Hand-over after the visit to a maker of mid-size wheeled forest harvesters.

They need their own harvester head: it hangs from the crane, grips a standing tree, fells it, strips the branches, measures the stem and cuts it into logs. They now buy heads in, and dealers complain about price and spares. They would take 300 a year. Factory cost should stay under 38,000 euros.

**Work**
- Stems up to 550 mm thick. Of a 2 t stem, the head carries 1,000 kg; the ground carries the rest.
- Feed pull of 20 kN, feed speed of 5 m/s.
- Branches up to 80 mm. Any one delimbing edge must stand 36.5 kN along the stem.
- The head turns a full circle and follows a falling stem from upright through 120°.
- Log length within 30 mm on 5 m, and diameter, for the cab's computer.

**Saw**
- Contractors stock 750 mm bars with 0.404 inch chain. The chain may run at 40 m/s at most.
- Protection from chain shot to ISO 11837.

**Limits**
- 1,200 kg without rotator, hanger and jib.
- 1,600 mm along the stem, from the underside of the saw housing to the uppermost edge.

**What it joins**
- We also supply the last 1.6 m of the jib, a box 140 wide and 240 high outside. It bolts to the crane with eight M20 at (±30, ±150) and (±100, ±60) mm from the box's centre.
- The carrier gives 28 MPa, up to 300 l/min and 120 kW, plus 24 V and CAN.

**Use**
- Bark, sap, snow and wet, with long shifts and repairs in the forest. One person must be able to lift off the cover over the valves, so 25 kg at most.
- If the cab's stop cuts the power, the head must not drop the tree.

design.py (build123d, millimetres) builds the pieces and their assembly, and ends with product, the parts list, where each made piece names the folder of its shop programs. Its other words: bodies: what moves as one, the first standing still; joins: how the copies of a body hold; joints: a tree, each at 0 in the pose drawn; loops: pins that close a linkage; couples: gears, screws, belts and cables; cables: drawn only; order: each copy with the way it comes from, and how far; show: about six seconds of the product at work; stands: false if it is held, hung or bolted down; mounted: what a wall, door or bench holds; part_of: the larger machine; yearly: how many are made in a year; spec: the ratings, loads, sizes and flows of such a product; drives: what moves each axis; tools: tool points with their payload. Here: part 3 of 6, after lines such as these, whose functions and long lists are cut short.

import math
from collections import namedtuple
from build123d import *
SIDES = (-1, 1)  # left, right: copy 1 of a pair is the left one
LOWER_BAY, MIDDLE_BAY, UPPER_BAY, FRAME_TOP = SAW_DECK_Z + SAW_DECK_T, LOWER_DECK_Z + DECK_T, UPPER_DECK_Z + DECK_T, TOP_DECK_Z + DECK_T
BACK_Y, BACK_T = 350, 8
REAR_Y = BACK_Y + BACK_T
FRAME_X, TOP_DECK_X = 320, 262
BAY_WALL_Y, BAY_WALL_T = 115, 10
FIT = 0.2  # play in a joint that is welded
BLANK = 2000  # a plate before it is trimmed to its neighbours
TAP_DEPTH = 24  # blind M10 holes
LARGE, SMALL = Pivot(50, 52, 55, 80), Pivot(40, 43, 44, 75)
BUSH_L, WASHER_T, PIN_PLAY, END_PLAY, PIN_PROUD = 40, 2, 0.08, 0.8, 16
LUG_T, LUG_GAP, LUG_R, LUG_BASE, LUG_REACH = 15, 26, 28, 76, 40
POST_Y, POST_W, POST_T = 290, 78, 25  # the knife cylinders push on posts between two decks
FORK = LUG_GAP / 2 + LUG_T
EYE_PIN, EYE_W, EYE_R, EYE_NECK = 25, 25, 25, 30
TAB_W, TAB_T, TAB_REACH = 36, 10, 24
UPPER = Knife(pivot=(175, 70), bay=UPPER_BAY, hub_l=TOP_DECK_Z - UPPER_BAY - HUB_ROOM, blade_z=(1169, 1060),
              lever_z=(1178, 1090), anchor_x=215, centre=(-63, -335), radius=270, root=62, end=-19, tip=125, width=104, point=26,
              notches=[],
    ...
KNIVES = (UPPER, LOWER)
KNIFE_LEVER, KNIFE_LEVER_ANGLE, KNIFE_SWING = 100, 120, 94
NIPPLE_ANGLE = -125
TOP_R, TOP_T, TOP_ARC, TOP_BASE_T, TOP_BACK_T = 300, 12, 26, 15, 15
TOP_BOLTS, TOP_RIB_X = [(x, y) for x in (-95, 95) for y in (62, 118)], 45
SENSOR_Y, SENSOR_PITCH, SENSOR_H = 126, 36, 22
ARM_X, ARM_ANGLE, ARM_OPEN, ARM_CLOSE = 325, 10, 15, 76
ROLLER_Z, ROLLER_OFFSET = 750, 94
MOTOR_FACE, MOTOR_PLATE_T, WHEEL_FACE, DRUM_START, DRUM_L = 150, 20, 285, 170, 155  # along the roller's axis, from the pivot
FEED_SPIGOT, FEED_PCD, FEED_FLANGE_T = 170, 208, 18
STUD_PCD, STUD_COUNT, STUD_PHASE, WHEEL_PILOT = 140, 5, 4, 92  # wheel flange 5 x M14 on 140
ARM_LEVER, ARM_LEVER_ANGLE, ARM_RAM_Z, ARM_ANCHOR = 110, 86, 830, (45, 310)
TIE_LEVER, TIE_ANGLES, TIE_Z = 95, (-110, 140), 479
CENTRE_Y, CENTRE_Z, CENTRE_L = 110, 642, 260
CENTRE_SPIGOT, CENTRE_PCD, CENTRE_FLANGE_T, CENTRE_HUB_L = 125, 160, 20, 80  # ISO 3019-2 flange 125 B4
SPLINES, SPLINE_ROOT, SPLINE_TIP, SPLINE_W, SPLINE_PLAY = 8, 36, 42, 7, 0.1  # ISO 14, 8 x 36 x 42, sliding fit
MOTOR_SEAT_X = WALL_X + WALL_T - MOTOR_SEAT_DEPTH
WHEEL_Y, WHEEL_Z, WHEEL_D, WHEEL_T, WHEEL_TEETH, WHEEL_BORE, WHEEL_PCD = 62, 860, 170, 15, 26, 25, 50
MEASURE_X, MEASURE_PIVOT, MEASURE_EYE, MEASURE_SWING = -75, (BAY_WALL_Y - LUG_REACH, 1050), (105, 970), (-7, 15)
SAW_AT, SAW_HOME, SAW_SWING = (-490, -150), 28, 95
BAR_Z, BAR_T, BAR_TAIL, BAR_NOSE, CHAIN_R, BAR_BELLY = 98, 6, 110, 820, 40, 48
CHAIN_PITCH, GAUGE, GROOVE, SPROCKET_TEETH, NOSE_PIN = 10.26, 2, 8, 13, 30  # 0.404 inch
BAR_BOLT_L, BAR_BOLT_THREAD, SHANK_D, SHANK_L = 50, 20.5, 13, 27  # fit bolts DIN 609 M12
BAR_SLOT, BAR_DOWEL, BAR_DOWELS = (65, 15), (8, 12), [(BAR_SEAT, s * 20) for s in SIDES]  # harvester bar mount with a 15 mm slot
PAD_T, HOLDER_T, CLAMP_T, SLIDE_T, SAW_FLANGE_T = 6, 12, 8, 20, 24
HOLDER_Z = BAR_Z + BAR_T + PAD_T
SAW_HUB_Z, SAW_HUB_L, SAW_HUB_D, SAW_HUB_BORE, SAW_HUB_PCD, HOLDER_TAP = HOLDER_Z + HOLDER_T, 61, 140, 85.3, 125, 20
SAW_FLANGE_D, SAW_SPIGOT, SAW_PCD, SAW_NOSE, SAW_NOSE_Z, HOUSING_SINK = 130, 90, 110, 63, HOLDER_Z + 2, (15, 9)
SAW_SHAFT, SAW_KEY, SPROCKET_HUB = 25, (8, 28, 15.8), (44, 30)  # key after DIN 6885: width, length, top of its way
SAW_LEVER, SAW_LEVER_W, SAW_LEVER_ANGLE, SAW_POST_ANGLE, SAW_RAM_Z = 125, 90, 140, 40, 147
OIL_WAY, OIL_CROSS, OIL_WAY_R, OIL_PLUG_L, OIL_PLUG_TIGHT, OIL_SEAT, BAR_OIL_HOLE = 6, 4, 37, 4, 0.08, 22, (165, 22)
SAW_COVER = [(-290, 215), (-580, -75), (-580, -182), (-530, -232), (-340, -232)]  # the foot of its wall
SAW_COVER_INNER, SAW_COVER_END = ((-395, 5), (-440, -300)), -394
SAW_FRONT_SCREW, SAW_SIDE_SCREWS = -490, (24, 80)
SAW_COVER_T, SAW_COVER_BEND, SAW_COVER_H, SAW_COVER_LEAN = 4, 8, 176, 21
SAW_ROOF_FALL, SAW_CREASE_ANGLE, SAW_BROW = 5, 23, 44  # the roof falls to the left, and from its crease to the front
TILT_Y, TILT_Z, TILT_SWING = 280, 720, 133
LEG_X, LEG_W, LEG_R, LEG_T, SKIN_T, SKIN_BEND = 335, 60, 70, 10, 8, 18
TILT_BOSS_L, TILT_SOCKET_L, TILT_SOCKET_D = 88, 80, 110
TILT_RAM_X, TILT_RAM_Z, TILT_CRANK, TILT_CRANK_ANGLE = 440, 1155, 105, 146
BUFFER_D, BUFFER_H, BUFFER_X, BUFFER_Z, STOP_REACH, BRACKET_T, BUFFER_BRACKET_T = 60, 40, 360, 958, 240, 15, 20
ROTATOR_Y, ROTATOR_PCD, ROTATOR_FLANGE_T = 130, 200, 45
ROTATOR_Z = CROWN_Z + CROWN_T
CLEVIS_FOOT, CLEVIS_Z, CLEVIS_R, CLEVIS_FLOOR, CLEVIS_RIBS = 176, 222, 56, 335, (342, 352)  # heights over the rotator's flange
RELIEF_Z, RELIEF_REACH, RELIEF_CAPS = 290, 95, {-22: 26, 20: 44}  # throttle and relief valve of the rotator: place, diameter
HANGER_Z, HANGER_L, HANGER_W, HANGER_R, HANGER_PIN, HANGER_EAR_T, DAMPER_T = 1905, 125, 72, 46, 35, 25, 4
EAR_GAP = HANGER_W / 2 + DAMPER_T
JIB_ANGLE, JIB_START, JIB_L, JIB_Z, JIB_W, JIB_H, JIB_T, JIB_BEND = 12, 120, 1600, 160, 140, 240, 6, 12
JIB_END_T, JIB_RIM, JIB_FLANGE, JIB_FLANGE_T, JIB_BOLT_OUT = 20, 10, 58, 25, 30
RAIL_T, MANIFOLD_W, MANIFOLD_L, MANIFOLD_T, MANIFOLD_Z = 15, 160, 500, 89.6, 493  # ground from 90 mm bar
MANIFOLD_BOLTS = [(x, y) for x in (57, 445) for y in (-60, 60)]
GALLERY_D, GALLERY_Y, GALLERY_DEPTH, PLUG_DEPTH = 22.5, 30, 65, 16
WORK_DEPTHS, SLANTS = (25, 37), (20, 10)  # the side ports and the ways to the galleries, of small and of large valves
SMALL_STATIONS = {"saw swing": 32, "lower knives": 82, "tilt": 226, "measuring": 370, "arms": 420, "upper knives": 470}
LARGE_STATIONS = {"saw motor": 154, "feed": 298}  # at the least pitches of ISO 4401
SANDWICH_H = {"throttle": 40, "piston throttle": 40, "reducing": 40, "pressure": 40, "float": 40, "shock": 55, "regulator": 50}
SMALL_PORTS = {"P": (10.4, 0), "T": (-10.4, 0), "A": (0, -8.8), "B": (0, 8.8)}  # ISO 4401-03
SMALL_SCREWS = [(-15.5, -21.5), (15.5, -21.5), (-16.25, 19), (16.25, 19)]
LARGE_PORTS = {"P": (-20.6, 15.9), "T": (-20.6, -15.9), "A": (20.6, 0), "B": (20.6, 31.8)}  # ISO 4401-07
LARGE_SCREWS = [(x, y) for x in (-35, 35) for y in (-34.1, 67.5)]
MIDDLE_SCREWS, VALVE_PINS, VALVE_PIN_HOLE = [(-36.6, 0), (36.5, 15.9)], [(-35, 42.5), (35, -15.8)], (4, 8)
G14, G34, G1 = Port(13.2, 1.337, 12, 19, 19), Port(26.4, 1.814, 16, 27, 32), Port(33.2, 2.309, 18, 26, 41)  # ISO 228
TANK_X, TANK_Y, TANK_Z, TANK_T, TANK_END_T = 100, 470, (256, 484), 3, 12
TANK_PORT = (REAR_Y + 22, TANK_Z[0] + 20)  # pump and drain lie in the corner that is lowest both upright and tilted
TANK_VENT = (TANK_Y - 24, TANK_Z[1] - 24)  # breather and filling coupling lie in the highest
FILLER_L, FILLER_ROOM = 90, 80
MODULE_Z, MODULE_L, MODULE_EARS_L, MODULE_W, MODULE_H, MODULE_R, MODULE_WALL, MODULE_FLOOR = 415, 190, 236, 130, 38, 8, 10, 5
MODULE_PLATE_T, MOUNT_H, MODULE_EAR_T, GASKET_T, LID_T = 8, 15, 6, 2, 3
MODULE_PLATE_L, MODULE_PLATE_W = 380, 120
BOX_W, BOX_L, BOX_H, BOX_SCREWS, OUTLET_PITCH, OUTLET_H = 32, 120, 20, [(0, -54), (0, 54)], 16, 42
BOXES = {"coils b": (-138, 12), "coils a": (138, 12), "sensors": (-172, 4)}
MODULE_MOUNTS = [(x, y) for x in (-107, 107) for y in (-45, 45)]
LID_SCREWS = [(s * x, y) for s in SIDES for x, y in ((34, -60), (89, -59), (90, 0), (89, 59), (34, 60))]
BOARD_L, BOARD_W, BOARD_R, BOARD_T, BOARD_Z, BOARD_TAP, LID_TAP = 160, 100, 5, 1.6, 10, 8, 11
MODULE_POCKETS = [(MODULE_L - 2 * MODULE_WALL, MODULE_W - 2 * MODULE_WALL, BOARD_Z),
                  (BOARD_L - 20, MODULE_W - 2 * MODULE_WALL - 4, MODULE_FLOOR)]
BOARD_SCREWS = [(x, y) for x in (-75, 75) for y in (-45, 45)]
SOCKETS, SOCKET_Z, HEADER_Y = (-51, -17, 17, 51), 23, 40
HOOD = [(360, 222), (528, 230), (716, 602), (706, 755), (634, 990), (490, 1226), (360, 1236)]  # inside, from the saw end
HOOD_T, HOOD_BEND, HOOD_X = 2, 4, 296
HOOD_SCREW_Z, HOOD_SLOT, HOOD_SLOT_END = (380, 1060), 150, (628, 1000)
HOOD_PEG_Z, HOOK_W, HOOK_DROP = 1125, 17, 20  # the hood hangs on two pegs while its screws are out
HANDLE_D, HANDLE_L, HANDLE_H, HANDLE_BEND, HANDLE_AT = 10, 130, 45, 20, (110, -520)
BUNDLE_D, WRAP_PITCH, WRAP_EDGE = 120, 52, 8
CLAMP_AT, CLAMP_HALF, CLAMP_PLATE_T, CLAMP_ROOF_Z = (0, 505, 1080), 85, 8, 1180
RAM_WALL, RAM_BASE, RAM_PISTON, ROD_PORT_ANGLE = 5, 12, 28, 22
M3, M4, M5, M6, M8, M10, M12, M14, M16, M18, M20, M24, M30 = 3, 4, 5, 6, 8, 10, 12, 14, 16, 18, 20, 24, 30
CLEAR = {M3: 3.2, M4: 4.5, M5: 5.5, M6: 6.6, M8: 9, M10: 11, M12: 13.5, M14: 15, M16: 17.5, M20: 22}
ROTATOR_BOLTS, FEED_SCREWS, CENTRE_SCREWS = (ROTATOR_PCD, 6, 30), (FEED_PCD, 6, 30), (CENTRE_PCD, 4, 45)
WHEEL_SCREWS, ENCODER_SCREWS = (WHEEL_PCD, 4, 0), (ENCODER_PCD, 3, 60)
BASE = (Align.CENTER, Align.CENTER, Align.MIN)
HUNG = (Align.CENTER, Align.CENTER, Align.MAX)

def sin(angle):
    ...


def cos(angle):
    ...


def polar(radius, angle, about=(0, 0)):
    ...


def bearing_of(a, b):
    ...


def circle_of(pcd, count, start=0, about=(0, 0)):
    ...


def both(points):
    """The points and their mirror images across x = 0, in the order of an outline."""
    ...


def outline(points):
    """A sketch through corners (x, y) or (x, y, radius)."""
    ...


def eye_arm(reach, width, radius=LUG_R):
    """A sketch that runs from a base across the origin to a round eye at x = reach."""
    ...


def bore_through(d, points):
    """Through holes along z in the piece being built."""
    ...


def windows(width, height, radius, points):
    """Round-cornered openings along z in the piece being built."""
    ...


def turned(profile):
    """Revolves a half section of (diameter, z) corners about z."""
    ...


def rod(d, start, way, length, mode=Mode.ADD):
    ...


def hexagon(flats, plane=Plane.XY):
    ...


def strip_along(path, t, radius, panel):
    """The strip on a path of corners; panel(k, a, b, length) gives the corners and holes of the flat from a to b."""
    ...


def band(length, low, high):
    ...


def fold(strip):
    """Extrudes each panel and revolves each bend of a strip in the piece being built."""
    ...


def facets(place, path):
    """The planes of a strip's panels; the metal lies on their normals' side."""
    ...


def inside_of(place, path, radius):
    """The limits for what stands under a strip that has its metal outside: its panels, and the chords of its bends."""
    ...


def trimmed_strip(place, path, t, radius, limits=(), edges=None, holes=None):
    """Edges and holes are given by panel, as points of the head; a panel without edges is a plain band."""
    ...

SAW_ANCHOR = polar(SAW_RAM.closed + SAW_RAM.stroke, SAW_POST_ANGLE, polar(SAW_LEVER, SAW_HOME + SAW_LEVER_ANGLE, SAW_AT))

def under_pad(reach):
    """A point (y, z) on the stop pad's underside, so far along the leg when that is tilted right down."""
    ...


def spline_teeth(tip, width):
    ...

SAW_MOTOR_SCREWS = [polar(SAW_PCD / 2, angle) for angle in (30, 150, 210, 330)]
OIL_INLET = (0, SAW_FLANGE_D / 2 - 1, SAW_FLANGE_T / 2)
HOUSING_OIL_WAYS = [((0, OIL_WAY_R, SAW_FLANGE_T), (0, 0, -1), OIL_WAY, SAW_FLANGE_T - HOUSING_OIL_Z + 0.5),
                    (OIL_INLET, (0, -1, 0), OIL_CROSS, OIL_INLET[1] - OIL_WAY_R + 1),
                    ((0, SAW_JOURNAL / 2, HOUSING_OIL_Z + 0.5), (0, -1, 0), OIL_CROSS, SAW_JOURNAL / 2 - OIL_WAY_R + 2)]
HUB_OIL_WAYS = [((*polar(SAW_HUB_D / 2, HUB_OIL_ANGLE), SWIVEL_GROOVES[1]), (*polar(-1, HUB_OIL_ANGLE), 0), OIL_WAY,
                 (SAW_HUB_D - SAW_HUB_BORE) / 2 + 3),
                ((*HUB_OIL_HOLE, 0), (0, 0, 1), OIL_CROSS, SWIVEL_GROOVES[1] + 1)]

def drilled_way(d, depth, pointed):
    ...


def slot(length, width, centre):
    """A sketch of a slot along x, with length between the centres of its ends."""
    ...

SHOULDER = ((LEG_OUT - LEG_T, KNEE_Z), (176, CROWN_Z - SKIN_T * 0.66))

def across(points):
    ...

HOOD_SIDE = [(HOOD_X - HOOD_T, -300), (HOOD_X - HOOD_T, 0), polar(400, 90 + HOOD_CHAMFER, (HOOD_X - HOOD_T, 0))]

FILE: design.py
def hood_strip():
    """The top is slotted from its front edge, so the hood comes off past the hose bundle."""
    slot, (nape, brow, front) = HOOD_SLOT / 2, HOOD[4:]
    edges = {4: [both([(slot, *HOOD_SLOT_END, slot - 5), (slot, *brow), (HOOD_X, *brow), (HOOD_X, *nape)])],
             5: [[(s * slot, *brow), (s * slot, *front), (s * HOOD_X, *front), (s * HOOD_X, *brow)] for s in SIDES]}
    sides = [side.offset(HOOD_T - FIT) for place in HOOD_SIDES for side in facets(place, HOOD_SIDE)]
    return trimmed_strip(lengthwise(0), HOOD, HOOD_T, HOOD_BEND, sides, edges)


def make_hood_shell():
    with BuildPart() as shell:
        fold(hood_strip())
    return shell.part


def hood_side_strip(s):
    x, front, peg = s * HOOD_X, HOOD[0][0], REAR_Y + TAB_REACH
    half, mouth, seat = HOOK_W / 2, HOOD_PEG_Z - HOOK_DROP, HOOD_PEG_Z + CAP_HEADS[M10][0] / 2
    hook = [(front, mouth - half - 6), (peg + half, mouth - half, 8), (peg + half, seat, 8), (peg - half, seat, 8),
            (peg - half, mouth + half, 3), (front, mouth + half + 3)]
    edge = [(x, *p) for p in ((BLANK, 0), (front, 0), *hook, (front, BLANK), (BLANK, BLANK))]
    holes = [*[(x, peg, z, CLEAR[M10]) for z in HOOD_SCREW_Z], *[(x, *TANK_VENT, FILLER_ROOM)] * (s > 0)]
    return trimmed_strip(HOOD_SIDES[s > 0], HOOD_SIDE, HOOD_T, HOOD_BEND, inside_of(lengthwise(0), HOOD, 3 * HOOD_BEND),
                         {0: [edge]}, {0: holes})


def make_left_hood_side():
    with BuildPart() as side:
        fold(hood_side_strip(-1))
    return side.part


def make_right_hood_side():
    with BuildPart() as side:
        fold(hood_side_strip(1))
    return side.part


def make_hood_handle():
    with BuildPart() as handle:
        with BuildLine(Plane.XZ):
            FilletPolyline(*both([(-HANDLE_L / 2, 0), (-HANDLE_L / 2, HANDLE_H)]), radius=HANDLE_BEND)
        with BuildSketch():
            with Locations((-HANDLE_L / 2, 0)):
                Circle(HANDLE_D / 2)
        sweep()
    return handle.part


def tank_strip():
    def panel(k, a, b, length):
        return [band(length, TANK_END_T - TANK_X, TANK_X - TANK_END_T)], []
    return strip_along([(REAR_Y, TANK_Z[1]), (TANK_Y, TANK_Z[1]), (TANK_Y, TANK_Z[0]), (REAR_Y, TANK_Z[0])], TANK_T, HOOD_BEND, panel)


def make_tank_shell():  # holds 4 litres of chain oil
    with BuildPart() as shell:
        fold(tank_strip())
    return shell.part


def make_tank_end():
    low, high = TANK_Z[0] - 5, TANK_Z[1] + 5
    with BuildPart() as end:
        extrude(outline([(REAR_Y, low), (TANK_Y, low, 6), (TANK_Y, high, 6), (REAR_Y, high)]), TANK_END_T)
        bore_through(M24, [TANK_PORT, TANK_VENT])
    return end.part


def make_module_plate():
    with BuildPart() as plate:
        with BuildSketch():
            RectangleRounded(MODULE_PLATE_L, MODULE_PLATE_W, 4)
        extrude(amount=MODULE_PLATE_T)
        windows(130, 70, 15, [(0, 0)])
        bore_through(M6, MODULE_MOUNTS)
        bore_through(M4, [(x + u, v) for x, _ in BOXES.values() for u, v in BOX_SCREWS])
    return plate.part


Drilling = namedtuple("Drilling", "at way d depth pitch")

def manifold_drillings():
    """The valve face is z = 0; x runs up the block. The pressure gallery lies at +y, the return gallery at -y. A pitch marks a thread."""
    down, holes = (0, 0, -1), []
    for s in SIDES:
        holes += [Drilling((0, s * GALLERY_Y, -GALLERY_DEPTH), (1, 0, 0), GALLERY_D, MANIFOLD_L, 0),
                  Drilling((0, s * GALLERY_Y, -GALLERY_DEPTH), (1, 0, 0), M24, PLUG_DEPTH, 1.5),
                  Drilling((MANIFOLD_L, s * GALLERY_Y, -GALLERY_DEPTH), (-1, 0, 0), G1.d, G1.bottom, G1.pitch)]
    for stations, ports, screws, d, screw, port in ((SMALL_STATIONS, SMALL_PORTS, SMALL_SCREWS, 7, (5, 16, 0.8), G14),
                                                    (LARGE_STATIONS, LARGE_PORTS, LARGE_SCREWS, 17, (10, 20, 1.5), G34)):
        for x in stations.values():
            for s, supply, work in ((-1, "T", "A"), (1, "P", "B")):
                slant = SLANTS[port is G34]
                way = (0, s * sin(slant), -cos(slant))
                side = ((x + ports[work][0], s * MANIFOLD_W / 2, -WORK_DEPTHS[port is G34]), (0, -s, 0))
                holes += [Drilling((x + ports[supply][0], ports[supply][1], 0), way, d, round(GALLERY_DEPTH / cos(slant)), 0),
                          Drilling((x + ports[work][0], ports[work][1], 0), down, d, 3 - side[0][2], 0),
                          Drilling(*side, d + 1, MANIFOLD_W / 2 - s * ports[work][1] + d / 2 + 3, 0),
                          Drilling(*side, port.d, port.bottom, port.pitch)]
            holes += [Drilling((x + u, v, 0), down, *screw) for u, v in screws]
    for x in LARGE_STATIONS.values():
        holes += [*[Drilling((x + u, v, 0), down, M6, 17, 1) for u, v in MIDDLE_SCREWS],
                  *[Drilling((x + u, v, 0), down, *VALVE_PIN_HOLE, 0) for u, v in VALVE_PINS]]
    holes += [Drilling((x, y, 0), down, CLEAR[M12], MANIFOLD_T, 0) for x, y in MANIFOLD_BOLTS]
    return holes


def make_manifold():
    with BuildPart() as block:
        Box(MANIFOLD_L, MANIFOLD_W, MANIFOLD_T, align=(Align.MIN, Align.CENTER, Align.MAX))
        for d, depth, pitch in sorted({hole[2:] for hole in manifold_drillings()}):
            tool = drilled_way(d, depth, not pitch and depth not in (MANIFOLD_L, MANIFOLD_T))
            with Locations(*[Plane(origin=hole.at, z_dir=hole.way)
                             for hole in manifold_drillings() if hole[2:] == (d, depth, pitch)]):
                add(tool, mode=Mode.SUBTRACT)
    return block.part


BRACKET_PATH = [(CLAMP_AT[1], CLAMP_AT[2] - CLAMP_HALF), (CLAMP_AT[1], CLAMP_ROOF_Z), (REAR_Y, CLAMP_ROOF_Z)]


def bundle_bracket_strip():
    def panel(k, a, b, length):
        return [band(length, -CLAMP_HALF, CLAMP_HALF)], [(CLAMP_HALF, 0, BUNDLE_D + 10)] * (k == 0)
    return strip_along(BRACKET_PATH, CLAMP_PLATE_T, JIB_BEND, panel)


def make_bundle_bracket():  # its roof closes the hood's slot
    with BuildPart() as bracket:
        fold(bundle_bracket_strip())
    return bracket.part


def make_bracket_gusset():
    with BuildPart() as gusset:
        extrude(outline([(REAR_Y, CLAMP_AT[2] + 45), (CLAMP_AT[1], CLAMP_AT[2] + 10), (*BRACKET_PATH[1], JIB_BEND + 2), BRACKET_PATH[2]]),
                CLAMP_PLATE_T)
    return gusset.part


def make_jib_bulkhead():
    with BuildPart() as plate:
        extrude(outline(both([(CLAMP_HALF, -CLAMP_HALF, 70), (CLAMP_HALF, CLAMP_HALF)])), CLAMP_PLATE_T)
        bore_through(BUNDLE_D + 10, [(0, 0)])
    return plate.part


def make_module_case():
    with BuildPart() as case:
        with BuildSketch():
            RectangleRounded(MODULE_EARS_L, MODULE_W, MODULE_R)
        extrude(amount=MODULE_EAR_T)
        with BuildSketch():
            RectangleRounded(MODULE_L, MODULE_W, MODULE_R)
        extrude(amount=MODULE_H)
        for length, width, floor in MODULE_POCKETS:
            with BuildSketch(Plane.XY.offset(floor)):
                RectangleRounded(length, width, MODULE_R + 1)
            extrude(amount=MODULE_H, mode=Mode.SUBTRACT)
        bore_through(CLEAR[M6], MODULE_MOUNTS)
        for x, y in LID_SCREWS:
            rod(M4, (x, y, MODULE_H), (0, 0, -1), LID_TAP, Mode.SUBTRACT)
        for x, y in BOARD_SCREWS:
            rod(M3, (x, y, BOARD_Z), (0, 0, -1), BOARD_TAP, Mode.SUBTRACT)
        for x in SOCKETS:
            rod(M20, (x, MODULE_W / 2, SOCKET_Z), (0, -1, 0), MODULE_WALL + 1, Mode.SUBTRACT)
    return case.part


def make_module_gasket():
    with BuildPart() as gasket:
        with BuildSketch():
            RectangleRounded(MODULE_L, MODULE_W, MODULE_R)
            RectangleRounded(*MODULE_POCKETS[0][:2], MODULE_R + 1, mode=Mode.SUBTRACT)
        extrude(amount=GASKET_T)
        bore_through(CLEAR[M4], LID_SCREWS)
    return gasket.part


def make_module_lid():
    with BuildPart() as lid:
        with BuildSketch():
            RectangleRounded(MODULE_L, MODULE_W, MODULE_R)
        extrude(amount=LID_T)
        bore_through(CLEAR[M4], LID_SCREWS)
    return lid.part


def make_control_board():
    with BuildPart() as board:
        with BuildSketch():
            RectangleRounded(BOARD_L, BOARD_W, BOARD_R)
        extrude(amount=BOARD_T)
        bore_through(CLEAR[M3], BOARD_SCREWS)
    return board.part


# ---------------------------------------------------------------- bought parts

HEX_HEADS = {8: (13, 5.3), 10: (16, 6.4), 12: (18, 7.5), 14: (21, 8.8), 16: (24, 10)}
CAP_HEADS = {3: (5.5, 2.5), 4: (7, 3), 5: (8.5, 4), 6: (10, 5), 8: (13, 6), 10: (16, 8), 12: (18, 10), 14: (21, 12)}
NUTS = {14: (21, 13.3, 15.9, 29.9), 16: (24, 15.3, 18.3, 34.5), 30: (46, 24, 24, 0)}  # across flats, height of hexagon and of locking collar, flange
WASHERS = {14: (15, 28, 2.5), 16: (17, 30, 3)}


def make_hex_bolt(d, length):
    with BuildPart() as bolt:
        extrude(hexagon(HEX_HEADS[d][0]), HEX_HEADS[d][1])
        Cylinder(d / 2, length, align=HUNG)
    return bolt.part


def make_bar_bolt():
    with BuildPart() as bolt:
        add(make_hex_bolt(M12, BAR_BOLT_L))
        Cylinder(SHANK_D / 2, SHANK_L, align=HUNG)
    return bolt.part


def make_cap_screw(d, length):
    with BuildPart() as screw:
        Cylinder(CAP_HEADS[d][0] / 2, d, align=BASE)
        Cylinder(d / 2, length, align=HUNG)
        extrude(hexagon(CAP_HEADS[d][1], Plane.XY.offset(d)), -0.55 * d, mode=Mode.SUBTRACT)
    return screw.part


def make_button_screw(d, length):
    with BuildPart() as screw:
        turned([(0, -length), (d, -length), (d, 0), (1.75 * d, 0), (1.75 * d, 0.55 * d, 0.45 * d), (0, 0.55 * d)])
        extrude(hexagon(0.6 * d, Plane.XY.offset(0.55 * d)), -0.35 * d, mode=Mode.SUBTRACT)
    return screw.part


def make_sunk_screw(d, length):
    with BuildPart() as screw:
        turned([(0, 0), (2.24 * d, 0), (d, -0.62 * d), (d, -length), (0, -length)])
        extrude(hexagon(5), -3.5, mode=Mode.SUBTRACT)
    return screw.part


def make_nut(d):
    with BuildPart() as nut:
        extrude(hexagon(NUTS[d][0]), NUTS[d][1])
        Cylinder(0.46 * NUTS[d][0], NUTS[d][2], align=BASE)
        if NUTS[d][3]:
            Cylinder(NUTS[d][3] / 2, 0.15 * d, align=BASE)
        bore_through(d, [(0, 0)])
    return nut.part


def make_ring(bore, outside, width):
    with BuildPart() as ring:
        turned([(bore, 0), (outside, 0), (outside, width), (bore, width)])
    return ring.part


def make_o_ring(bore, cord):
    with BuildPart() as ring:
        Torus((bore + cord) / 2, cord / 2)
    return ring.part


def make_bush(bore, seat, length=BUSH_L):
    with BuildPart() as bush:
        turned([(bore + 0.8, 0), (seat - 0.7, 0), (seat, 1), (seat, length - 1), (seat - 0.7, length), (bore + 0.8, length),
                (bore, length - 0.4), (bore, 0.4)])
    return bush.part


def make_circlip(clip):
    groove, t, _, width, ear = clip
    with BuildPart() as ring:
        with BuildSketch():
            with Locations((0, 0.2 * width)):
                Circle(groove / 2 + 0.8 * width)
            with Locations(*both([(ear, -groove / 2 - ear / 4)])):
                Rectangle(ear, 1.5 * ear)
                Circle(1, mode=Mode.SUBTRACT)
            Circle(groove / 2, mode=Mode.SUBTRACT)
            Rectangle(ear, groove, align=(Align.CENTER, Align.MAX), mode=Mode.SUBTRACT)
        extrude(amount=t)
    return ring.part


def make_grease_nipple():
    with BuildPart() as nipple:
        turned([(0, -5.5), (6, -5.5), (6, 3), (4.9, 4.4), (4.9, 5.8), (6.5, 6.8), (6.5, 7.9), (3.2, 10.5), (0, 10.5)])
        extrude(hexagon(7), 3)
    return nipple.part


def make_shaft_seal():
    with BuildPart() as seal:
        turned([(38, 0), (51, 0), (52, 0.7), (52, 7), (47.5, 7), (47.5, 2), (40, 2), (40, 6.6), (38, 6.6), (35, 5), (38, 2)])
    return seal.part


def make_screw_plug():
    with BuildPart() as plug:
        turned([(0, -14), (24, -14), (24, 0), (29, 0), (29, 4), (0, 4)])
        extrude(hexagon(12, Plane.XY.offset(4)), -7.5, mode=Mode.SUBTRACT)
    return plug.part


def tank_valve(d, length):
    with BuildPart() as valve:
        turned([(0, -12), (M24, -12), (M24, length - 25), (d, length - 25), (d, length, 4), (0, length)])
        extrude(hexagon(30), 9)
    return valve.part


def make_filling_coupling():
    return tank_valve(32, FILLER_L)


def make_breather():
    return tank_valve(40, 38)


TRIM_T, TRIM_LIP = 2, 4


def make_edge_trim(window, t=BACK_T):
    width, height, radius, _ = window
    with BuildPart() as trim:
        for grow, start, length, mode in ((0, 0, t, Mode.ADD), (TRIM_LIP, -TRIM_T, TRIM_T, Mode.ADD),
                                          (-TRIM_T, -TRIM_T, t + TRIM_T, Mode.SUBTRACT)):
            with BuildSketch(Plane.XY.offset(start)):
                RectangleRounded(width + 2 * grow, height + 2 * grow, radius + grow)
            extrude(amount=length, mode=mode)
    return trim.part


def make_buffer():
    with BuildPart() as buffer:
        turned([(0, -14), (10, -14), (10, 0), (BUFFER_D, 0), (BUFFER_D, BUFFER_H, 4), (0, BUFFER_H)])
    return buffer.part


def make_rubber_mount():
    with BuildPart() as mount:
        turned([(0, -8), (6, -8), (6, 0), (20, 0), (20, MOUNT_H), (6, MOUNT_H), (6, MOUNT_H - 7), (0, MOUNT_H - 7)])
    return mount.part


def port_places(ram):
    return (EYE_NECK + RAM_BASE + 10, EYE_NECK + RAM_BASE + RAM_PISTON + ram.stroke - 6)


def make_ram_barrel(ram):
    """About the pin of its eye; the rod leaves along x."""
    outside, front = ram.bore + 2 * RAM_WALL, ram.closed - ram.neck - 6
    with BuildPart() as barrel:
        rod(outside, (EYE_NECK, 0, 0), (1, 0, 0), front - EYE_NECK)
        chamfer(barrel.edges().filter_by(GeomType.CIRCLE), 3)
        Cylinder(EYE_R, EYE_W)
        Box(EYE_NECK + 2, 0.7 * ram.bore, EYE_W, align=(Align.MIN, Align.CENTER, Align.CENTER))
        for x in port_places(ram) if ram.ports else ():
            rod(24, (x, 0, 0), ram.ports, outside / 2 + 8)
            rod(18, (x, 0, 0), ram.ports, outside / 2 + ram.nipple)
        rod(ram.bore, (EYE_NECK + RAM_BASE, 0, 0), (1, 0, 0), RAM_PISTON + ram.stroke, Mode.SUBTRACT)
        rod(ram.rod + 0.1, (EYE_NECK + RAM_BASE, 0, 0), (1, 0, 0), ram.closed, Mode.SUBTRACT)
        bore_through(EYE_PIN + 0.1, [(0, 0)])
    return barrel.part


def make_ram_rod(ram):
    """About the pin of its eye; the piston lies toward -x. The tilt cylinders take their oil through the rod."""
    length = ram.closed - EYE_NECK - RAM_BASE
    width = 2 * FORK if ram.forked else EYE_W
    with BuildPart() as piston:
        Cylinder(EYE_R, width)
        Box(ram.neck, 36, width, align=(Align.MAX, Align.CENTER, Align.CENTER))
        if ram.forked:
            Box(2 * (ram.neck - 12), 3 * EYE_R, LUG_GAP, mode=Mode.SUBTRACT)
        rod(ram.rod, (-length, 0, 0), (1, 0, 0), length - ram.neck)
        rod(ram.bore - 0.1, (-length, 0, 0), (1, 0, 0), RAM_PISTON)
        for s in () if ram.ports else SIDES:
            rod(18, (*polar(EYE_R - 5, s * ROD_PORT_ANGLE), 0), (*polar(1, s * ROD_PORT_ANGLE), 0), ram.nipple + 5)
        bore_through(EYE_PIN if ram.forked else EYE_PIN + 0.1, [(0, 0)])
    return piston.part


FEED_PORTS, FEED_PORT_END = (-5, -50, 45), 20  # two lines and the drain


def make_feed_motor_case():
    with BuildPart() as case:
        turned([(0, 45), (FEED_SPIGOT, 45, 12), (FEED_SPIGOT, MOTOR_FACE), (234, MOTOR_FACE), (234, MOTOR_FACE + FEED_FLANGE_T),
                (165, MOTOR_FACE + FEED_FLANGE_T), (130, 225), (130, 266), (60.2, 266), (60.2, 180), (0, 180)])
        bore_through(CLEAR[M12], [(*p, MOTOR_FACE) for p in circle_of(*FEED_SCREWS)])
        for y, d in zip(FEED_PORTS, (34, 34, 18)):
            rod(d, (0, y, FEED_PORT_END), (0, 0, 1), 30)
    return case.part


def make_feed_motor_shaft():
    with BuildPart() as shaft:
        turned([(0, 180.2), (60, 180.2), (60, 267), (170, 267), (170, WHEEL_FACE), (WHEEL_PILOT, WHEEL_FACE),
                (WHEEL_PILOT, WHEEL_FACE + 14), (WHEEL_PILOT - 4, WHEEL_FACE + 16), (12, WHEEL_FACE + 16), (0, WHEEL_FACE + 6)])
        for x, y in circle_of(STUD_PCD, STUD_COUNT):
            rod(14, (x, y, WHEEL_FACE), (0, 0, 1), 28)
    return shaft.part


CENTRE_PORTS = [(-21, 86, 62), (21, 86, 62), (0, 86, 112)]  # two lines and the drain


def make_centre_motor_case():
    with BuildPart() as case:
        with BuildSketch():
            RectangleRounded(146, 146, 16)
        extrude(amount=CENTRE_FLANGE_T)
        turned([(0, -9), (CENTRE_SPIGOT - 2, -9), (CENTRE_SPIGOT - 0.05, -8), (CENTRE_SPIGOT - 0.05, 92), (118, 94), (118, 132, 8), (0, 132)])
        for port, d in zip(CENTRE_PORTS, (34, 34, 18)):
            rod(d, port, (0, -1, 0), 45)
        rod(50.2, (0, 0, -9), (0, 0, 1), 69, Mode.SUBTRACT)
        bore_through(CLEAR[M12], circle_of(*CENTRE_SCREWS))
    return case.part


CENTRE_HUB_FACE = CENTRE_L / 2 - MOTOR_SEAT_X


def make_centre_motor_shaft():
    shoulder, tip, d = CENTRE_HUB_FACE + 0.5, CENTRE_HUB_FACE - CENTRE_HUB_L - 2, SPLINE_ROOT - SPLINE_PLAY
    with BuildPart() as shaft:
        turned([(0, tip), (d - 2, tip), (d, tip + 1), (d, shoulder), (50, shoulder), (50, 59.8), (0, 59.8)])
        extrude(Pos(0, 0, tip + 2) * spline_teeth(SPLINE_TIP - 6 * SPLINE_PLAY, SPLINE_W - SPLINE_PLAY), shoulder - tip - 2)
    return shaft.part


SAW_MOTOR_Z = LOWER_BAY + SAW_FLANGE_T
SAW_PORTS = [(-19, 85, 72), (19, 85, 72), (0, 70, 36)]  # two lines and the drain
CHAIN_Z, CHAIN_T, SPROCKET_Z = BAR_Z - 1.5, BAR_T + 3, HOLDER_Z - SPROCKET_HUB[1]
SPROCKET_WASHER = (10.5, 30, 2.5)


def make_saw_motor_case():
    """The nose ends just above the sprocket and holds the shaft's front bearing."""
    nose = SAW_NOSE_Z - SAW_MOTOR_Z
    with BuildPart() as case:
        turned([(0, nose), (SAW_NOSE - 2, nose), (SAW_NOSE - 0.05, nose + 1), (SAW_NOSE - 0.05, 0), (SAW_FLANGE_D, 0),
                (SAW_FLANGE_D, 14), (86, 14), (86, 52, 6), (0, 52)])
        rod(72, (0, 0, 42), (0, sin(40), cos(40)), 45)
        for port, d in zip(SAW_PORTS, (34, 34, 18)):
            rod(d, port, (0, -1, 0), 58)
        rod(SAW_SHAFT + 5.1, (0, 0, nose), (0, 0, 1), -nose, Mode.SUBTRACT)
        bore_through(CLEAR[M10], SAW_MOTOR_SCREWS)
    return case.part


def make_saw_motor_shaft():
    (width, length, top), seat, tail = SAW_KEY, SPROCKET_HUB[1], SAW_MOTOR_Z - SPROCKET_Z - 0.2
    with BuildPart() as shaft:
        turned([(0, 0.5), (SAW_SHAFT - 1, 0.5), (SAW_SHAFT - 0.02, 1), (SAW_SHAFT - 0.02, seat), (SAW_SHAFT + 5, seat),
                (SAW_SHAFT + 5, tail), (0, tail)])
        with Locations((0, 0, seat - length)):
            Box(top - 0.3, width - 0.02, length, align=(Align.MIN, Align.CENTER, Align.MIN))
        rod(M10, (0, 0, 0), (0, 0, 1), TAP_DEPTH, Mode.SUBTRACT)
    return shaft.part


def make_sprocket():
    (width, _, top), (d, length) = SAW_KEY, SPROCKET_HUB
    with BuildPart() as sprocket:
        Cylinder(d / 2, length, align=BASE)
        with Locations((0, 0, CHAIN_Z + CHAIN_T / 2 - SPROCKET_Z)):
            Cylinder(CHAIN_R, CHAIN_T)
            with PolarLocations(CHAIN_R, SPROCKET_TEETH):
                Box(2 * GROOVE, 12, GAUGE + 0.4, mode=Mode.SUBTRACT)  # pockets for the drive links
        bore_through(SAW_SHAFT, [(0, 0)])
        Box(top, width, length, align=(Align.MIN, Align.CENTER, Align.MIN), mode=Mode.SUBTRACT)
    return sprocket.part


def chain_line(grow):
    r, belly = CHAIN_R + grow, BAR_BELLY + grow
    with BuildSketch() as sketch:
        with BuildLine():
            for s in SIDES:
                ThreePointArc((0, s * r), (BAR_NOSE / 2, s * belly), (BAR_NOSE, s * r))
            ThreePointArc((0, r), (-r, 0), (0, -r))
            ThreePointArc((BAR_NOSE, r), (BAR_NOSE + r, 0), (BAR_NOSE, -r))
        make_face()
    return sketch.sketch


def drive_link_band(depth, margin):
    """Where the chain's drive links reach into the bar's two edges."""
    with BuildSketch() as sketch:
        add(chain_line(1))
        add(chain_line(-depth), mode=Mode.SUBTRACT)
        with Locations((BAR_NOSE / 2, 0)):
            Rectangle(BAR_NOSE - 2 * margin, 4 * BAR_BELLY, mode=Mode.INTERSECT)
    return sketch.sketch


def make_saw_bar():
    with BuildPart() as bar:
        extrude(chain_line(0), BAR_T)
        extrude(Pos(0, 0, BAR_T / 2) * drive_link_band(GROOVE, GROOVE), GAUGE / 2 + 0.05, both=True, mode=Mode.SUBTRACT)
        with BuildSketch(Plane.XY.offset(BAR_T / 2)):
            with Locations((BAR_NOSE, 0)):
                Circle(CHAIN_R + 2)
                Circle(NOSE_PIN / 2, mode=Mode.SUBTRACT)
        extrude(amount=GAUGE / 2 + 0.05, both=True, mode=Mode.SUBTRACT)
        Box(2 * BAR_TAIL, 200, 50, mode=Mode.SUBTRACT)
        extrude(slot(2 * BAR_SLOT[0] - BAR_SLOT[1], BAR_SLOT[1], (BAR_TAIL, 0)), BAR_T, mode=Mode.SUBTRACT)
        bore_through(BAR_DOWEL[0] + FIT, BAR_DOWELS)
        bore_through(OIL_WAY, across([BAR_OIL_HOLE]))
        for x, y in across([BAR_OIL_HOLE]):
            rod(GAUGE, (x, y, BAR_T / 2), (0, y, 0), BAR_BELLY, Mode.SUBTRACT)  # into the groove
    return bar.part


def make_nose_sprocket():
    with BuildPart() as sprocket:
        Cylinder(CHAIN_R, GAUGE)
        with PolarLocations(CHAIN_R, SPROCKET_TEETH):
            Box(2 * GROOVE, 12, GAUGE, mode=Mode.SUBTRACT)
        bore_through(NOSE_PIN + 0.1, [(0, 0)])
    return sprocket.part


def make_saw_chain():
    cutters = [(x, s * (BAR_BELLY + 6 - (BAR_BELLY - CHAIN_R) * (2 * x / BAR_NOSE - 1) ** 2)) for s in SIDES
               for x in (4 * CHAIN_PITCH * (k + 0.5) for k in range(19))]
    with BuildPart() as chain:
        with BuildSketch():
            add(chain_line(5))
            with Locations(*cutters):
                Rectangle(14, 6)
            add(chain_line(0.02), mode=Mode.SUBTRACT)
        extrude(amount=CHAIN_T)
        extrude(Pos(0, 0, CHAIN_T / 2) * drive_link_band(GROOVE - 1, CHAIN_R), GAUGE / 2, both=True)
    return chain.part


ROTATOR_PORT_ANGLES = (85, 50)
ROTATOR_PORTS = [(*polar(140, angle), 190) for angle in ROTATOR_PORT_ANGLES]
JIB_PORTS = [(s * 18, JIB_END_T - JIB_START, JIB_Z + 130) for s in SIDES]  # of the rotator's pipes inside the jib


def make_rotator_stator():
    pin = HANGER_Z - ROTATOR_Z
    with BuildPart() as stator:
        turned([(150.2, 103), (244, 103), (256, 109), (256, 162), (214, 162), (214, 208), (250, 208), (250, 222), (170, 238),
                (0, 238), (0, 200), (150.2, 200), (150.2, 150), (200.2, 150), (200.2, 125), (150.2, 125)])
        with Locations((0, 0, 162)):
            with PolarLocations(112, 12, 15):
                Cylinder(11, 46, align=BASE)  # tie bolts
        clevis = Plane(origin=(0, 0, CLEVIS_Z), x_dir=UP, z_dir=FRONT) * eye_arm(pin - CLEVIS_Z, CLEVIS_FOOT, CLEVIS_R)
        extrude(clevis, HANGER_GRIP / 2, both=True)
        with Locations(*[(0, 0, z) for z in CLEVIS_RIBS]):
            Box(2 * CLEVIS_R, HANGER_GRIP + 10, 4)
        with Locations((0, 0, CLEVIS_FLOOR)):
            Box(CLEVIS_FOOT, 2 * EAR_GAP, pin, align=BASE, mode=Mode.SUBTRACT)
        for x, d in RELIEF_CAPS.items():
            rod(d, (x, 0, RELIEF_Z), FRONT, RELIEF_REACH)
            extrude(hexagon(d / 2, Plane(origin=(x, -RELIEF_REACH, RELIEF_Z), z_dir=REAR)), 10, mode=Mode.SUBTRACT)
        for x, y, z in ROTATOR_PORTS:
            rod(18, (x, y, z), (-x, -y, 0), 40)
        rod(HANGER_PIN + 0.1, (0, -100, pin), (0, 1, 0), 200, Mode.SUBTRACT)
    return stator.part


def make_rotator_rotor():
    with BuildPart() as rotor:
        turned([(0, -8), (100, -8), (100, 0), (240, 0), (240, ROTATOR_FLANGE_T, 4), (150, ROTATOR_FLANGE_T), (150, 125),
                (200, 125), (200, 149.8), (150, 149.8), (150, 199.8), (0, 199.8)])
        bore_through(CLEAR[M16], circle_of(*ROTATOR_BOLTS))
    return rotor.part


def make_hanger_link():
    """About its lower pin. The top eye lies across it and takes the jib's tip pin, so the head swings both ways."""
    eyes = Plane(origin=(0, 0, 0), x_dir=FRONT, z_dir=UP), Plane(origin=(0, HANGER_L, 0), x_dir=REAR, z_dir=RIGHT)
    with BuildPart() as link:
        for eye in eyes:
            extrude(eye * Pos(-HANGER_L / 2, 0) * eye_arm(HANGER_L / 2, HANGER_W, HANGER_R), HANGER_W / 2, both=True)
            rod(HANGER_PIN + 0.1, eye.offset(-HANGER_W).origin, eye.z_dir, 2 * HANGER_W, Mode.SUBTRACT)
    return link.part


HANGER_GRIP = HANGER_W + 2 * (DAMPER_T + HANGER_EAR_T)


def make_hanger_pin():
    with BuildPart() as pin:
        turned([(0, 0), (HANGER_PIN - PIN_PLAY, 0), (HANGER_PIN - PIN_PLAY, -HANGER_GRIP - 3), (30, -HANGER_GRIP - 3),
                (30, -HANGER_GRIP - 34), (0, -HANGER_GRIP - 34)])
        turned([(0, 0), (84, 0), (84, 14, 3), (48, 14), (48, 40, 4), (12, 40), (12, 50, 3), (0, 50)])  # flange, boss and grease nipple
        with Locations(*[(s * 31, 0, 20) for s in SIDES]):
            Box(21, 48, 20, align=BASE, mode=Mode.SUBTRACT)  # spanner flats
    return pin.part


def coil_plug(place):
    """An angled plug after EN 175301-803 A on a coil's axis; its lead leaves along x."""
    with Locations(place):
        Box(27, 27, 46, align=BASE)
    rod(14, spot(place, PLUG_GLAND), way_of(place, LEFT), PLUG_GLAND[0])


def spool_plug(s, pilot):
    """A pilot valve's plugs lie along the manifold, to stay under the hood."""
    return at((0, s * COIL_Y, MAIN_STAGE_H * pilot + COIL_Z), LEFT if pilot else UP, (0, s, 0))


def cartridge_plug(kind, s):
    return at((0, s * CARTRIDGE_COIL_Y, SANDWICH_H[kind] / 2), UP, LEFT)


def spool_valve(pilot):
    """A size 03 body with its two coils and their plugs."""
    with Locations((0, 0, MAIN_STAGE_H * pilot)):
        Box(*SMALL_BODY, align=BASE)
    rod(40, (0, -98, MAIN_STAGE_H * pilot + COIL_Z), (0, 1, 0), 196)
    for s in SIDES:
        coil_plug(spool_plug(s, pilot))


COIL_Y, COIL_Z, PLUG_GLAND, MAIN_STAGE_H, MAIN_STAGE_FOOT = 66, 25, (30, 0, 34), 90, 43
SMALL_BODY, LARGE_BODY_SIDE, CARTRIDGE_COIL_Y = (46, 68, 48), [(46, -60, 8), (46, 93, 8)], 122
SETTING_SCREW = ((30, 78), (19, 86), (10, 101))  # cartridge, lock nut, screw: diameter and reach


def small_sandwich(kind, screws=(), coil=0):
    """A size 03 plate with setting screws on some sides, and a coil with its plug on one."""
    middle = SANDWICH_H[kind] / 2
    with BuildPart() as valve:
        Box(*SMALL_BODY[:2], SANDWICH_H[kind], align=BASE)
        for s in screws:
            for d, length in SETTING_SCREW:
                rod(d, (0, 0, middle), (0, s, 0), length)
        if coil:
            rod(SETTING_SCREW[0][0], (0, 0, middle), (0, coil, 0), CARTRIDGE_COIL_Y)
            rod(37, (0, coil * (CARTRIDGE_COIL_Y + 16), middle), (0, -coil, 0), 52)
            coil_plug(cartridge_plug(kind, coil))
        bore_through(CLEAR[M5], SMALL_SCREWS)
    return valve.part


def make_throttle_valve():
    return small_sandwich("throttle", SIDES)


def make_piston_throttle():
    return small_sandwich("piston throttle", [-1])


def make_reducing_valve():
    return small_sandwich("reducing", [1])


def make_pressure_valve():
    return small_sandwich("pressure", coil=1)


def make_float_valve():
    return small_sandwich("float", [1], coil=-1)


def large_body(height):
    """A size 07 body with its locating pins and screw holes, in the piece being built."""
    extrude(outline(both(LARGE_BODY_SIDE)), height)
    for x, y in VALVE_PINS:
        rod(3, (x, y, 0), (0, 0, -1), 4)
    bore_through(CLEAR[M10], LARGE_SCREWS)
    bore_through(CLEAR[M6], MIDDLE_SCREWS)


def large_sandwich(kind, cartridge):
    with BuildPart() as valve:
        large_body(SANDWICH_H[kind])
        rod(34, (0, cartridge[0], SANDWICH_H[kind] / 2), (0, 1, 0), cartridge[1] - cartridge[0])
        for x, y in VALVE_PINS:
            rod(VALVE_PIN_HOLE[0], (x, y, SANDWICH_H[kind]), (0, 0, -1), VALVE_PIN_HOLE[1], Mode.SUBTRACT)
    return valve.part


def make_shock_valve():
    return large_sandwich("shock", (-90, 123))


def make_flow_regulator():
    return large_sandwich("regulator", (0, 135))


def make_small_valve():
    with BuildPart() as valve:
        spool_valve(pilot=False)
        bore_through(CLEAR[M5], SMALL_SCREWS)
    return valve.part


def make_large_valve():
    with BuildPart() as valve:
        large_body(MAIN_STAGE_H)
        spool_valve(pilot=True)
        for d, screws in ((18, LARGE_SCREWS), (11, MIDDLE_SCREWS)):
            for x, y in screws:
                rod(d, (x, y, MAIN_STAGE_FOOT), (0, 0, 1), MAIN_STAGE_H, Mode.SUBTRACT)
    return valve.part


def fitting_ends(port, twin):
    return [(s * (port.hexagon / 2 + 2), 0, port.hexagon + 26) for s in SIDES] if twin else [(0, 0, port.hexagon + 14)]


def make_fitting(port, twin=False):
    with BuildPart() as fitting:
        Cylinder(port.d / 2, port.depth, align=HUNG)
        extrude(hexagon(port.hexagon), 10)
        if twin:
            with Locations((0, 0, 10)):
                Box(2 * port.hexagon + 6, port.hexagon + 1, 18, align=BASE)
        for end in fitting_ends(port, twin):
            rod(port.hexagon - 1, end, (0, 0, -1), end[2] - 10)
        rod(port.d / 2, (0, 0, -port.depth), (0, 0, 1), port.depth + 20, Mode.SUBTRACT)
    return fitting.part


ELBOW_END = (36, 0, 62)


def make_inlet_elbow():
    with BuildPart() as elbow:
        turned([(0, -G1.depth), (G1.d, -G1.depth), (G1.d, ELBOW_END[2]), (0, ELBOW_END[2])])
        extrude(hexagon(G1.hexagon), 10)
        extrude(hexagon(G1.hexagon, Plane.XY.offset(16)), 20)  # swivel nut
        with Locations((0, 0, ELBOW_END[2])):
            Box(G1.hexagon, G1.hexagon, G1.hexagon)
        rod(G1.hexagon - 1, ELBOW_END, LEFT, ELBOW_END[0])
        rod(G1.d / 2, (0, 0, -G1.depth), UP, G1.depth + 20, Mode.SUBTRACT)
    return elbow.part


def make_oil_pump():
    with BuildPart() as pump:
        turned([(0, -60), (10, -60), (10, -14), (24, -14), (24, 0), (40, 0), (40, 62), (14, 62), (14, 80), (0, 80)])
        rod(16, (0, 0, 40), (1, 0, 0), 42)
    return pump.part


def make_home_sensor():
    with BuildPart() as sensor:
        turned([(0, -88), (18, -88), (18, 0), (14, 0), (14, 22), (0, 22)])
        extrude(hexagon(24), 5)
    return sensor.part


def make_diameter_sensor():
    with BuildPart() as sensor:
        Box(50, 24, SENSOR_H, align=BASE)
        rod(12, (0, 0, SENSOR_H / 2), (0, 1, 0), 28)
        bore_through(CLEAR[M5], both([(SENSOR_PITCH / 2, 0)]))
    return sensor.part


def make_magnet_strip():
    with BuildPart() as strip:
        revolve(Plane.XZ.rotated((0, 0, 80)) * outline([(SMALL.hub / 2, -6), (SMALL.hub / 2 + 4, -6), (SMALL.hub / 2 + 4, 6),
                                                        (SMALL.hub / 2, 6)]), Axis.Z, KNIFE_SWING + 20)
    return strip.part


def make_length_encoder():
    with BuildPart() as encoder:
        turned([(0, -11), (51.9, -11), (51.9, 0), (82, 0), (82, 12, 2), (0, 12)])
        rod(10, (0, 0, 6), (1, 0, 0), 55)
        bore_through(CLEAR[M5], circle_of(*ENCODER_SCREWS))
    return encoder.part


PLUG_END = 52


def make_module_socket():
    with BuildPart() as socket:
        turned([(0, -11), (20, -11), (20, 0), (22, 0), (22, 16), (0, 16)])
        extrude(hexagon(26), 4)
    return socket.part


def make_module_plug():
    with BuildPart() as plug:
        turned([(22, 5), (28, 5), (28, 22), (24, 24), (24, PLUG_END), (0, PLUG_END), (0, 16), (22, 16)])
    return plug.part


def box_outlets(count):
    return [(s * OUTLET_PITCH / 2, OUTLET_PITCH * (row - (count / 2 - 1) / 2)) for row in range(count // 2) for s in SIDES]


BOX_GLAND = (0, -BOX_L / 2 - 16, BOX_H / 2)


def junction_box(count):
    """With a moulded M8 plug, or a cap, on each outlet."""
    with BuildPart() as box:
        with BuildSketch():
            RectangleRounded(BOX_W, BOX_L, 4)
        extrude(amount=BOX_H)
        with Locations(*box_outlets(count)):
            Cylinder(5, OUTLET_H, align=BASE)
        rod(16, BOX_GLAND, (0, 1, 0), 17)
        bore_through(CLEAR[M4], BOX_SCREWS)
    return box.part


def make_coil_box():
    return junction_box(BOXES["coils a"][1])


def make_sensor_box():
    return junction_box(BOXES["sensors"][1])


GROMMET_TOP, GROMMET_LIP = 24, 12  # the lip behind the plate takes the bundle's pull


def make_bundle_grommet():
    with BuildPart() as grommet:
        turned([(0, -4), (BUNDLE_D, -4), (BUNDLE_D, -GROMMET_LIP), (BUNDLE_D + 8, -GROMMET_LIP), (BUNDLE_D + 22, -4),
                (BUNDLE_D + 22, 0), (BUNDLE_D + 10, 0), (BUNDLE_D + 10, CLAMP_PLATE_T), (BUNDLE_D + 22, CLAMP_PLATE_T),
                (BUNDLE_D + 14, GROMMET_TOP), (0, GROMMET_TOP)])
    return grommet.part


# ---------------------------------------------------------------- places

UP, DOWN, FRONT, REAR, LEFT, RIGHT = (0, 0, 1), (0, 0, -1), (0, -1, 0), (0, 1, 0), (-1, 0, 0), (1, 0, 0)
OVER = Rot(180, 0, 0)


def at(point, z, x=None):
    return Location(Plane(origin=point, z_dir=z, x_dir=x))


def lift(z):
    return Pos(0, 0, z)


def flip(s):
    """Turns a right-hand piece over to serve on the left."""
    return Rot(0, 0 if s > 0 else 180, 0)


def facing(y, t, s=1):
    """For a plate drawn in x and z whose front face lies at y."""
    return at((0, y + t, 0), FRONT, RIGHT) if s > 0 else at((0, y, 0), REAR, LEFT)

def lengthwise(x, t=0, s=1):
    """For a plate drawn in y and z whose inner face lies x from the middle."""
    return at((x if s > 0 else -x - t, 0, 0), RIGHT, REAR)


def upright(point, heading, z):
    return at((*point, z), (*polar(1, heading - 90), 0), (*polar(1, heading), 0))


def fork(places):
    return [place * lift(z) for place in places for z in (-FORK, LUG_GAP / 2)]


def spot(place, point=(0, 0, 0)):
    return tuple((place * Pos(point)).position)


def way_of(place, way=UP):
    return tuple(Vector(spot(place, way)) - place.position)


PAIR = ("left", "right")
KNIFE_NAMES = [f"{level} {hand} knife" for level in ("upper", "lower") for hand in PAIR]
KNIFE_COPIES = [(knife, s, k) for knife in KNIVES for k, s in enumerate(SIDES)]
BLADES = [Pos(s * knife.pivot[0], knife.pivot[1], knife.blade_z[k]) * flip(s) for knife, s, k in KNIFE_COPIES]
KNIFE_LEVERS = [Pos(s * knife.pivot[0], knife.pivot[1], knife.lever_z[k]) * flip(s) * Rot(0, 0, KNIFE_LEVER_ANGLE)
                for knife, s, k in KNIFE_COPIES]
KNIFE_HUBS = [Pos(s * knife.pivot[0], knife.pivot[1], knife.bay + WASHER_T) * Rot(0, 0, 90 + s * (NIPPLE_ANGLE - 90))
              for knife, s, k in KNIFE_COPIES]
KNIFE_ANCHORS = [at((-s * knife.anchor_x, POST_Y, knife.lever_z[k]), UP, FRONT) for knife, s, k in KNIFE_COPIES]
POSTS = [Pos(-s * knife.anchor_x, 0, 0) * facing(POST_Y, POST_T) for knife, s, k in KNIFE_COPIES]
TOP_KNIFE = lift(FRAME_TOP + TOP_BASE_T)
TOP_RIB_Y = math.sqrt((TOP_R + TOP_T + TOP_BACK_T) ** 2 - TOP_RIB_X ** 2) - TOP_R
SENSORS = [Pos(s * UPPER.pivot[0], SENSOR_Y, UPPER_BAY) for s in SIDES]

ARMS = [Pos(s * ARM_X, 0, ROLLER_Z) * flip(s) * Rot(0, 0, ARM_ANGLE) for s in SIDES]
ARM_HUBS = [Pos(s * ARM_X, 0, MIDDLE_BAY + WASHER_T) * Rot(0, 0, 90 + s * (90 + ARM_ANGLE)) for s in SIDES]
ARM_LEVERS = [Pos(s * ARM_X, 0, ARM_RAM_Z) * flip(s) * Rot(0, 0, ARM_LEVER_ANGLE) for s in SIDES]
ARM_ANCHORS = [(s * ARM_ANCHOR[0], ARM_ANCHOR[1], ARM_RAM_Z) for s in SIDES]
TIE_LEVERS = [Pos(s * ARM_X, 0, TIE_Z) * Rot(0, 0, angle) for s, angle in zip(SIDES, TIE_ANGLES)]
TIE_LINK = lift(TIE_Z - EYE_W / 2)
FEED_MOTORS = [Pos(s * ARM_X, 0, ROLLER_Z) * Rot(0, 0, s * ARM_ANGLE) * Pos(s * ROLLER_OFFSET, 0, 0) * Rot(90, 0, 0)
               for s in SIDES]
ROLLERS = [place * Rot(0, 0, STUD_PHASE) for place in FEED_MOTORS]
CENTRE = at((0, CENTRE_Y, CENTRE_Z), RIGHT, REAR)
CENTRE_MOTORS = [Pos(s * MOTOR_SEAT_X, CENTRE_Y, CENTRE_Z) * Rot(0, s * 90, 0) for s in SIDES]

MEASURE = at((-WHEEL_T / 2, WHEEL_Y, WHEEL_Z), LEFT, REAR)
MEASURE_HINGE = at((MEASURE_X, BAY_WALL_Y, MEASURE_PIVOT[1]), RIGHT, FRONT)
MEASURE_ANCHOR = at((MEASURE_X, BACK_Y, MEASURE_EYE[1]), RIGHT, FRONT)

SAW_AXIS = Pos(*SAW_AT, 0)
SAW = SAW_AXIS * Rot(0, 0, SAW_HOME)
SAW_CRANK = SAW * Rot(0, 0, SAW_LEVER_ANGLE) * lift(SAW_RAM_Z)
SAW_POST_AT = polar(LUG_REACH, SAW_POST_ANGLE, SAW_ANCHOR)
SAW_LUGS = at((*SAW_POST_AT, SAW_RAM_Z), UP, (*polar(-1, SAW_POST_ANGLE), 0))
SAW_WALL = lift(LOWER_BAY) * Rot(0, -SAW_COVER_LEAN, 0)
SAW_ROOF = SAW_AXIS * lift(LOWER_BAY + SAW_COVER_H) * Rot(0, -SAW_ROOF_FALL, 0) * Rot(0, 0, SAW_CREASE_ANGLE) * lengthwise(0)
SAW_FRONT_TAB = at((SAW_FRONT_SCREW, SAW_COVER[-1][1], LOWER_BAY), REAR, UP)
SAW_COVER_SIDE = upright(SAW_COVER_INNER[0], bearing_of(*SAW_COVER_INNER), LOWER_BAY)
SAW_HOUSING_AT, SAW_HUB_AT = SAW_AXIS * lift(LOWER_BAY), SAW * lift(SAW_HUB_Z)
OIL_FITTING = SAW_HOUSING_AT * at(OIL_INLET, REAR, RIGHT)
OIL_PLUGS = [place * at(*ways[0][:2]) * lift(0.3) for place, ways in ((SAW_HOUSING_AT, HOUSING_OIL_WAYS), (SAW_HUB_AT, HUB_OIL_WAYS))]

TILT_SOCKETS = [at((s * (FRAME_X - TILT_SOCKET_L), TILT_Y, TILT_Z), (s, 0, 0), UP) for s in SIDES]
TILT_BOSSES = [at((s * (FRAME_X + WASHER_T + END_PLAY / 2), TILT_Y, TILT_Z), (s, 0, 0), DOWN) for s in SIDES]
TILT_ANCHORS = [at((s * TILT_RAM_X, TILT_Y, TILT_RAM_Z + LUG_REACH), RIGHT, DOWN) for s in SIDES]
STOP_PADS = [at((s * BUFFER_X, *under_pad(STOP_REACH)), (0, *polar(-1, -TILT_SWING)), RIGHT) for s in SIDES]
SHOULDER_SLOPE = bearing_of(*SHOULDER)
SHOULDERS = [at((s * SHOULDER[0][0], 0, SHOULDER[0][1]), (-sin(SHOULDER_SLOPE), 0, s * cos(SHOULDER_SLOPE)),
                (s * cos(SHOULDER_SLOPE), 0, sin(SHOULDER_SLOPE))) * lift(-SKIN_T * (s > 0)) for s in SIDES]
ROTATOR = Pos(0, ROTATOR_Y, ROTATOR_Z)
STATOR = ROTATOR * Rot(0, 0, JIB_ANGLE)
HANGER = STATOR * at((0, 0, HANGER_Z - ROTATOR_Z), FRONT, RIGHT)
JIB = STATOR * lift(HANGER_Z + HANGER_L - ROTATOR_Z)
DAMPERS = [HANGER, JIB * lengthwise(0)]
JIB_BOX = JIB * at((0, 0, JIB_Z + JIB_H / 2), FRONT, RIGHT)
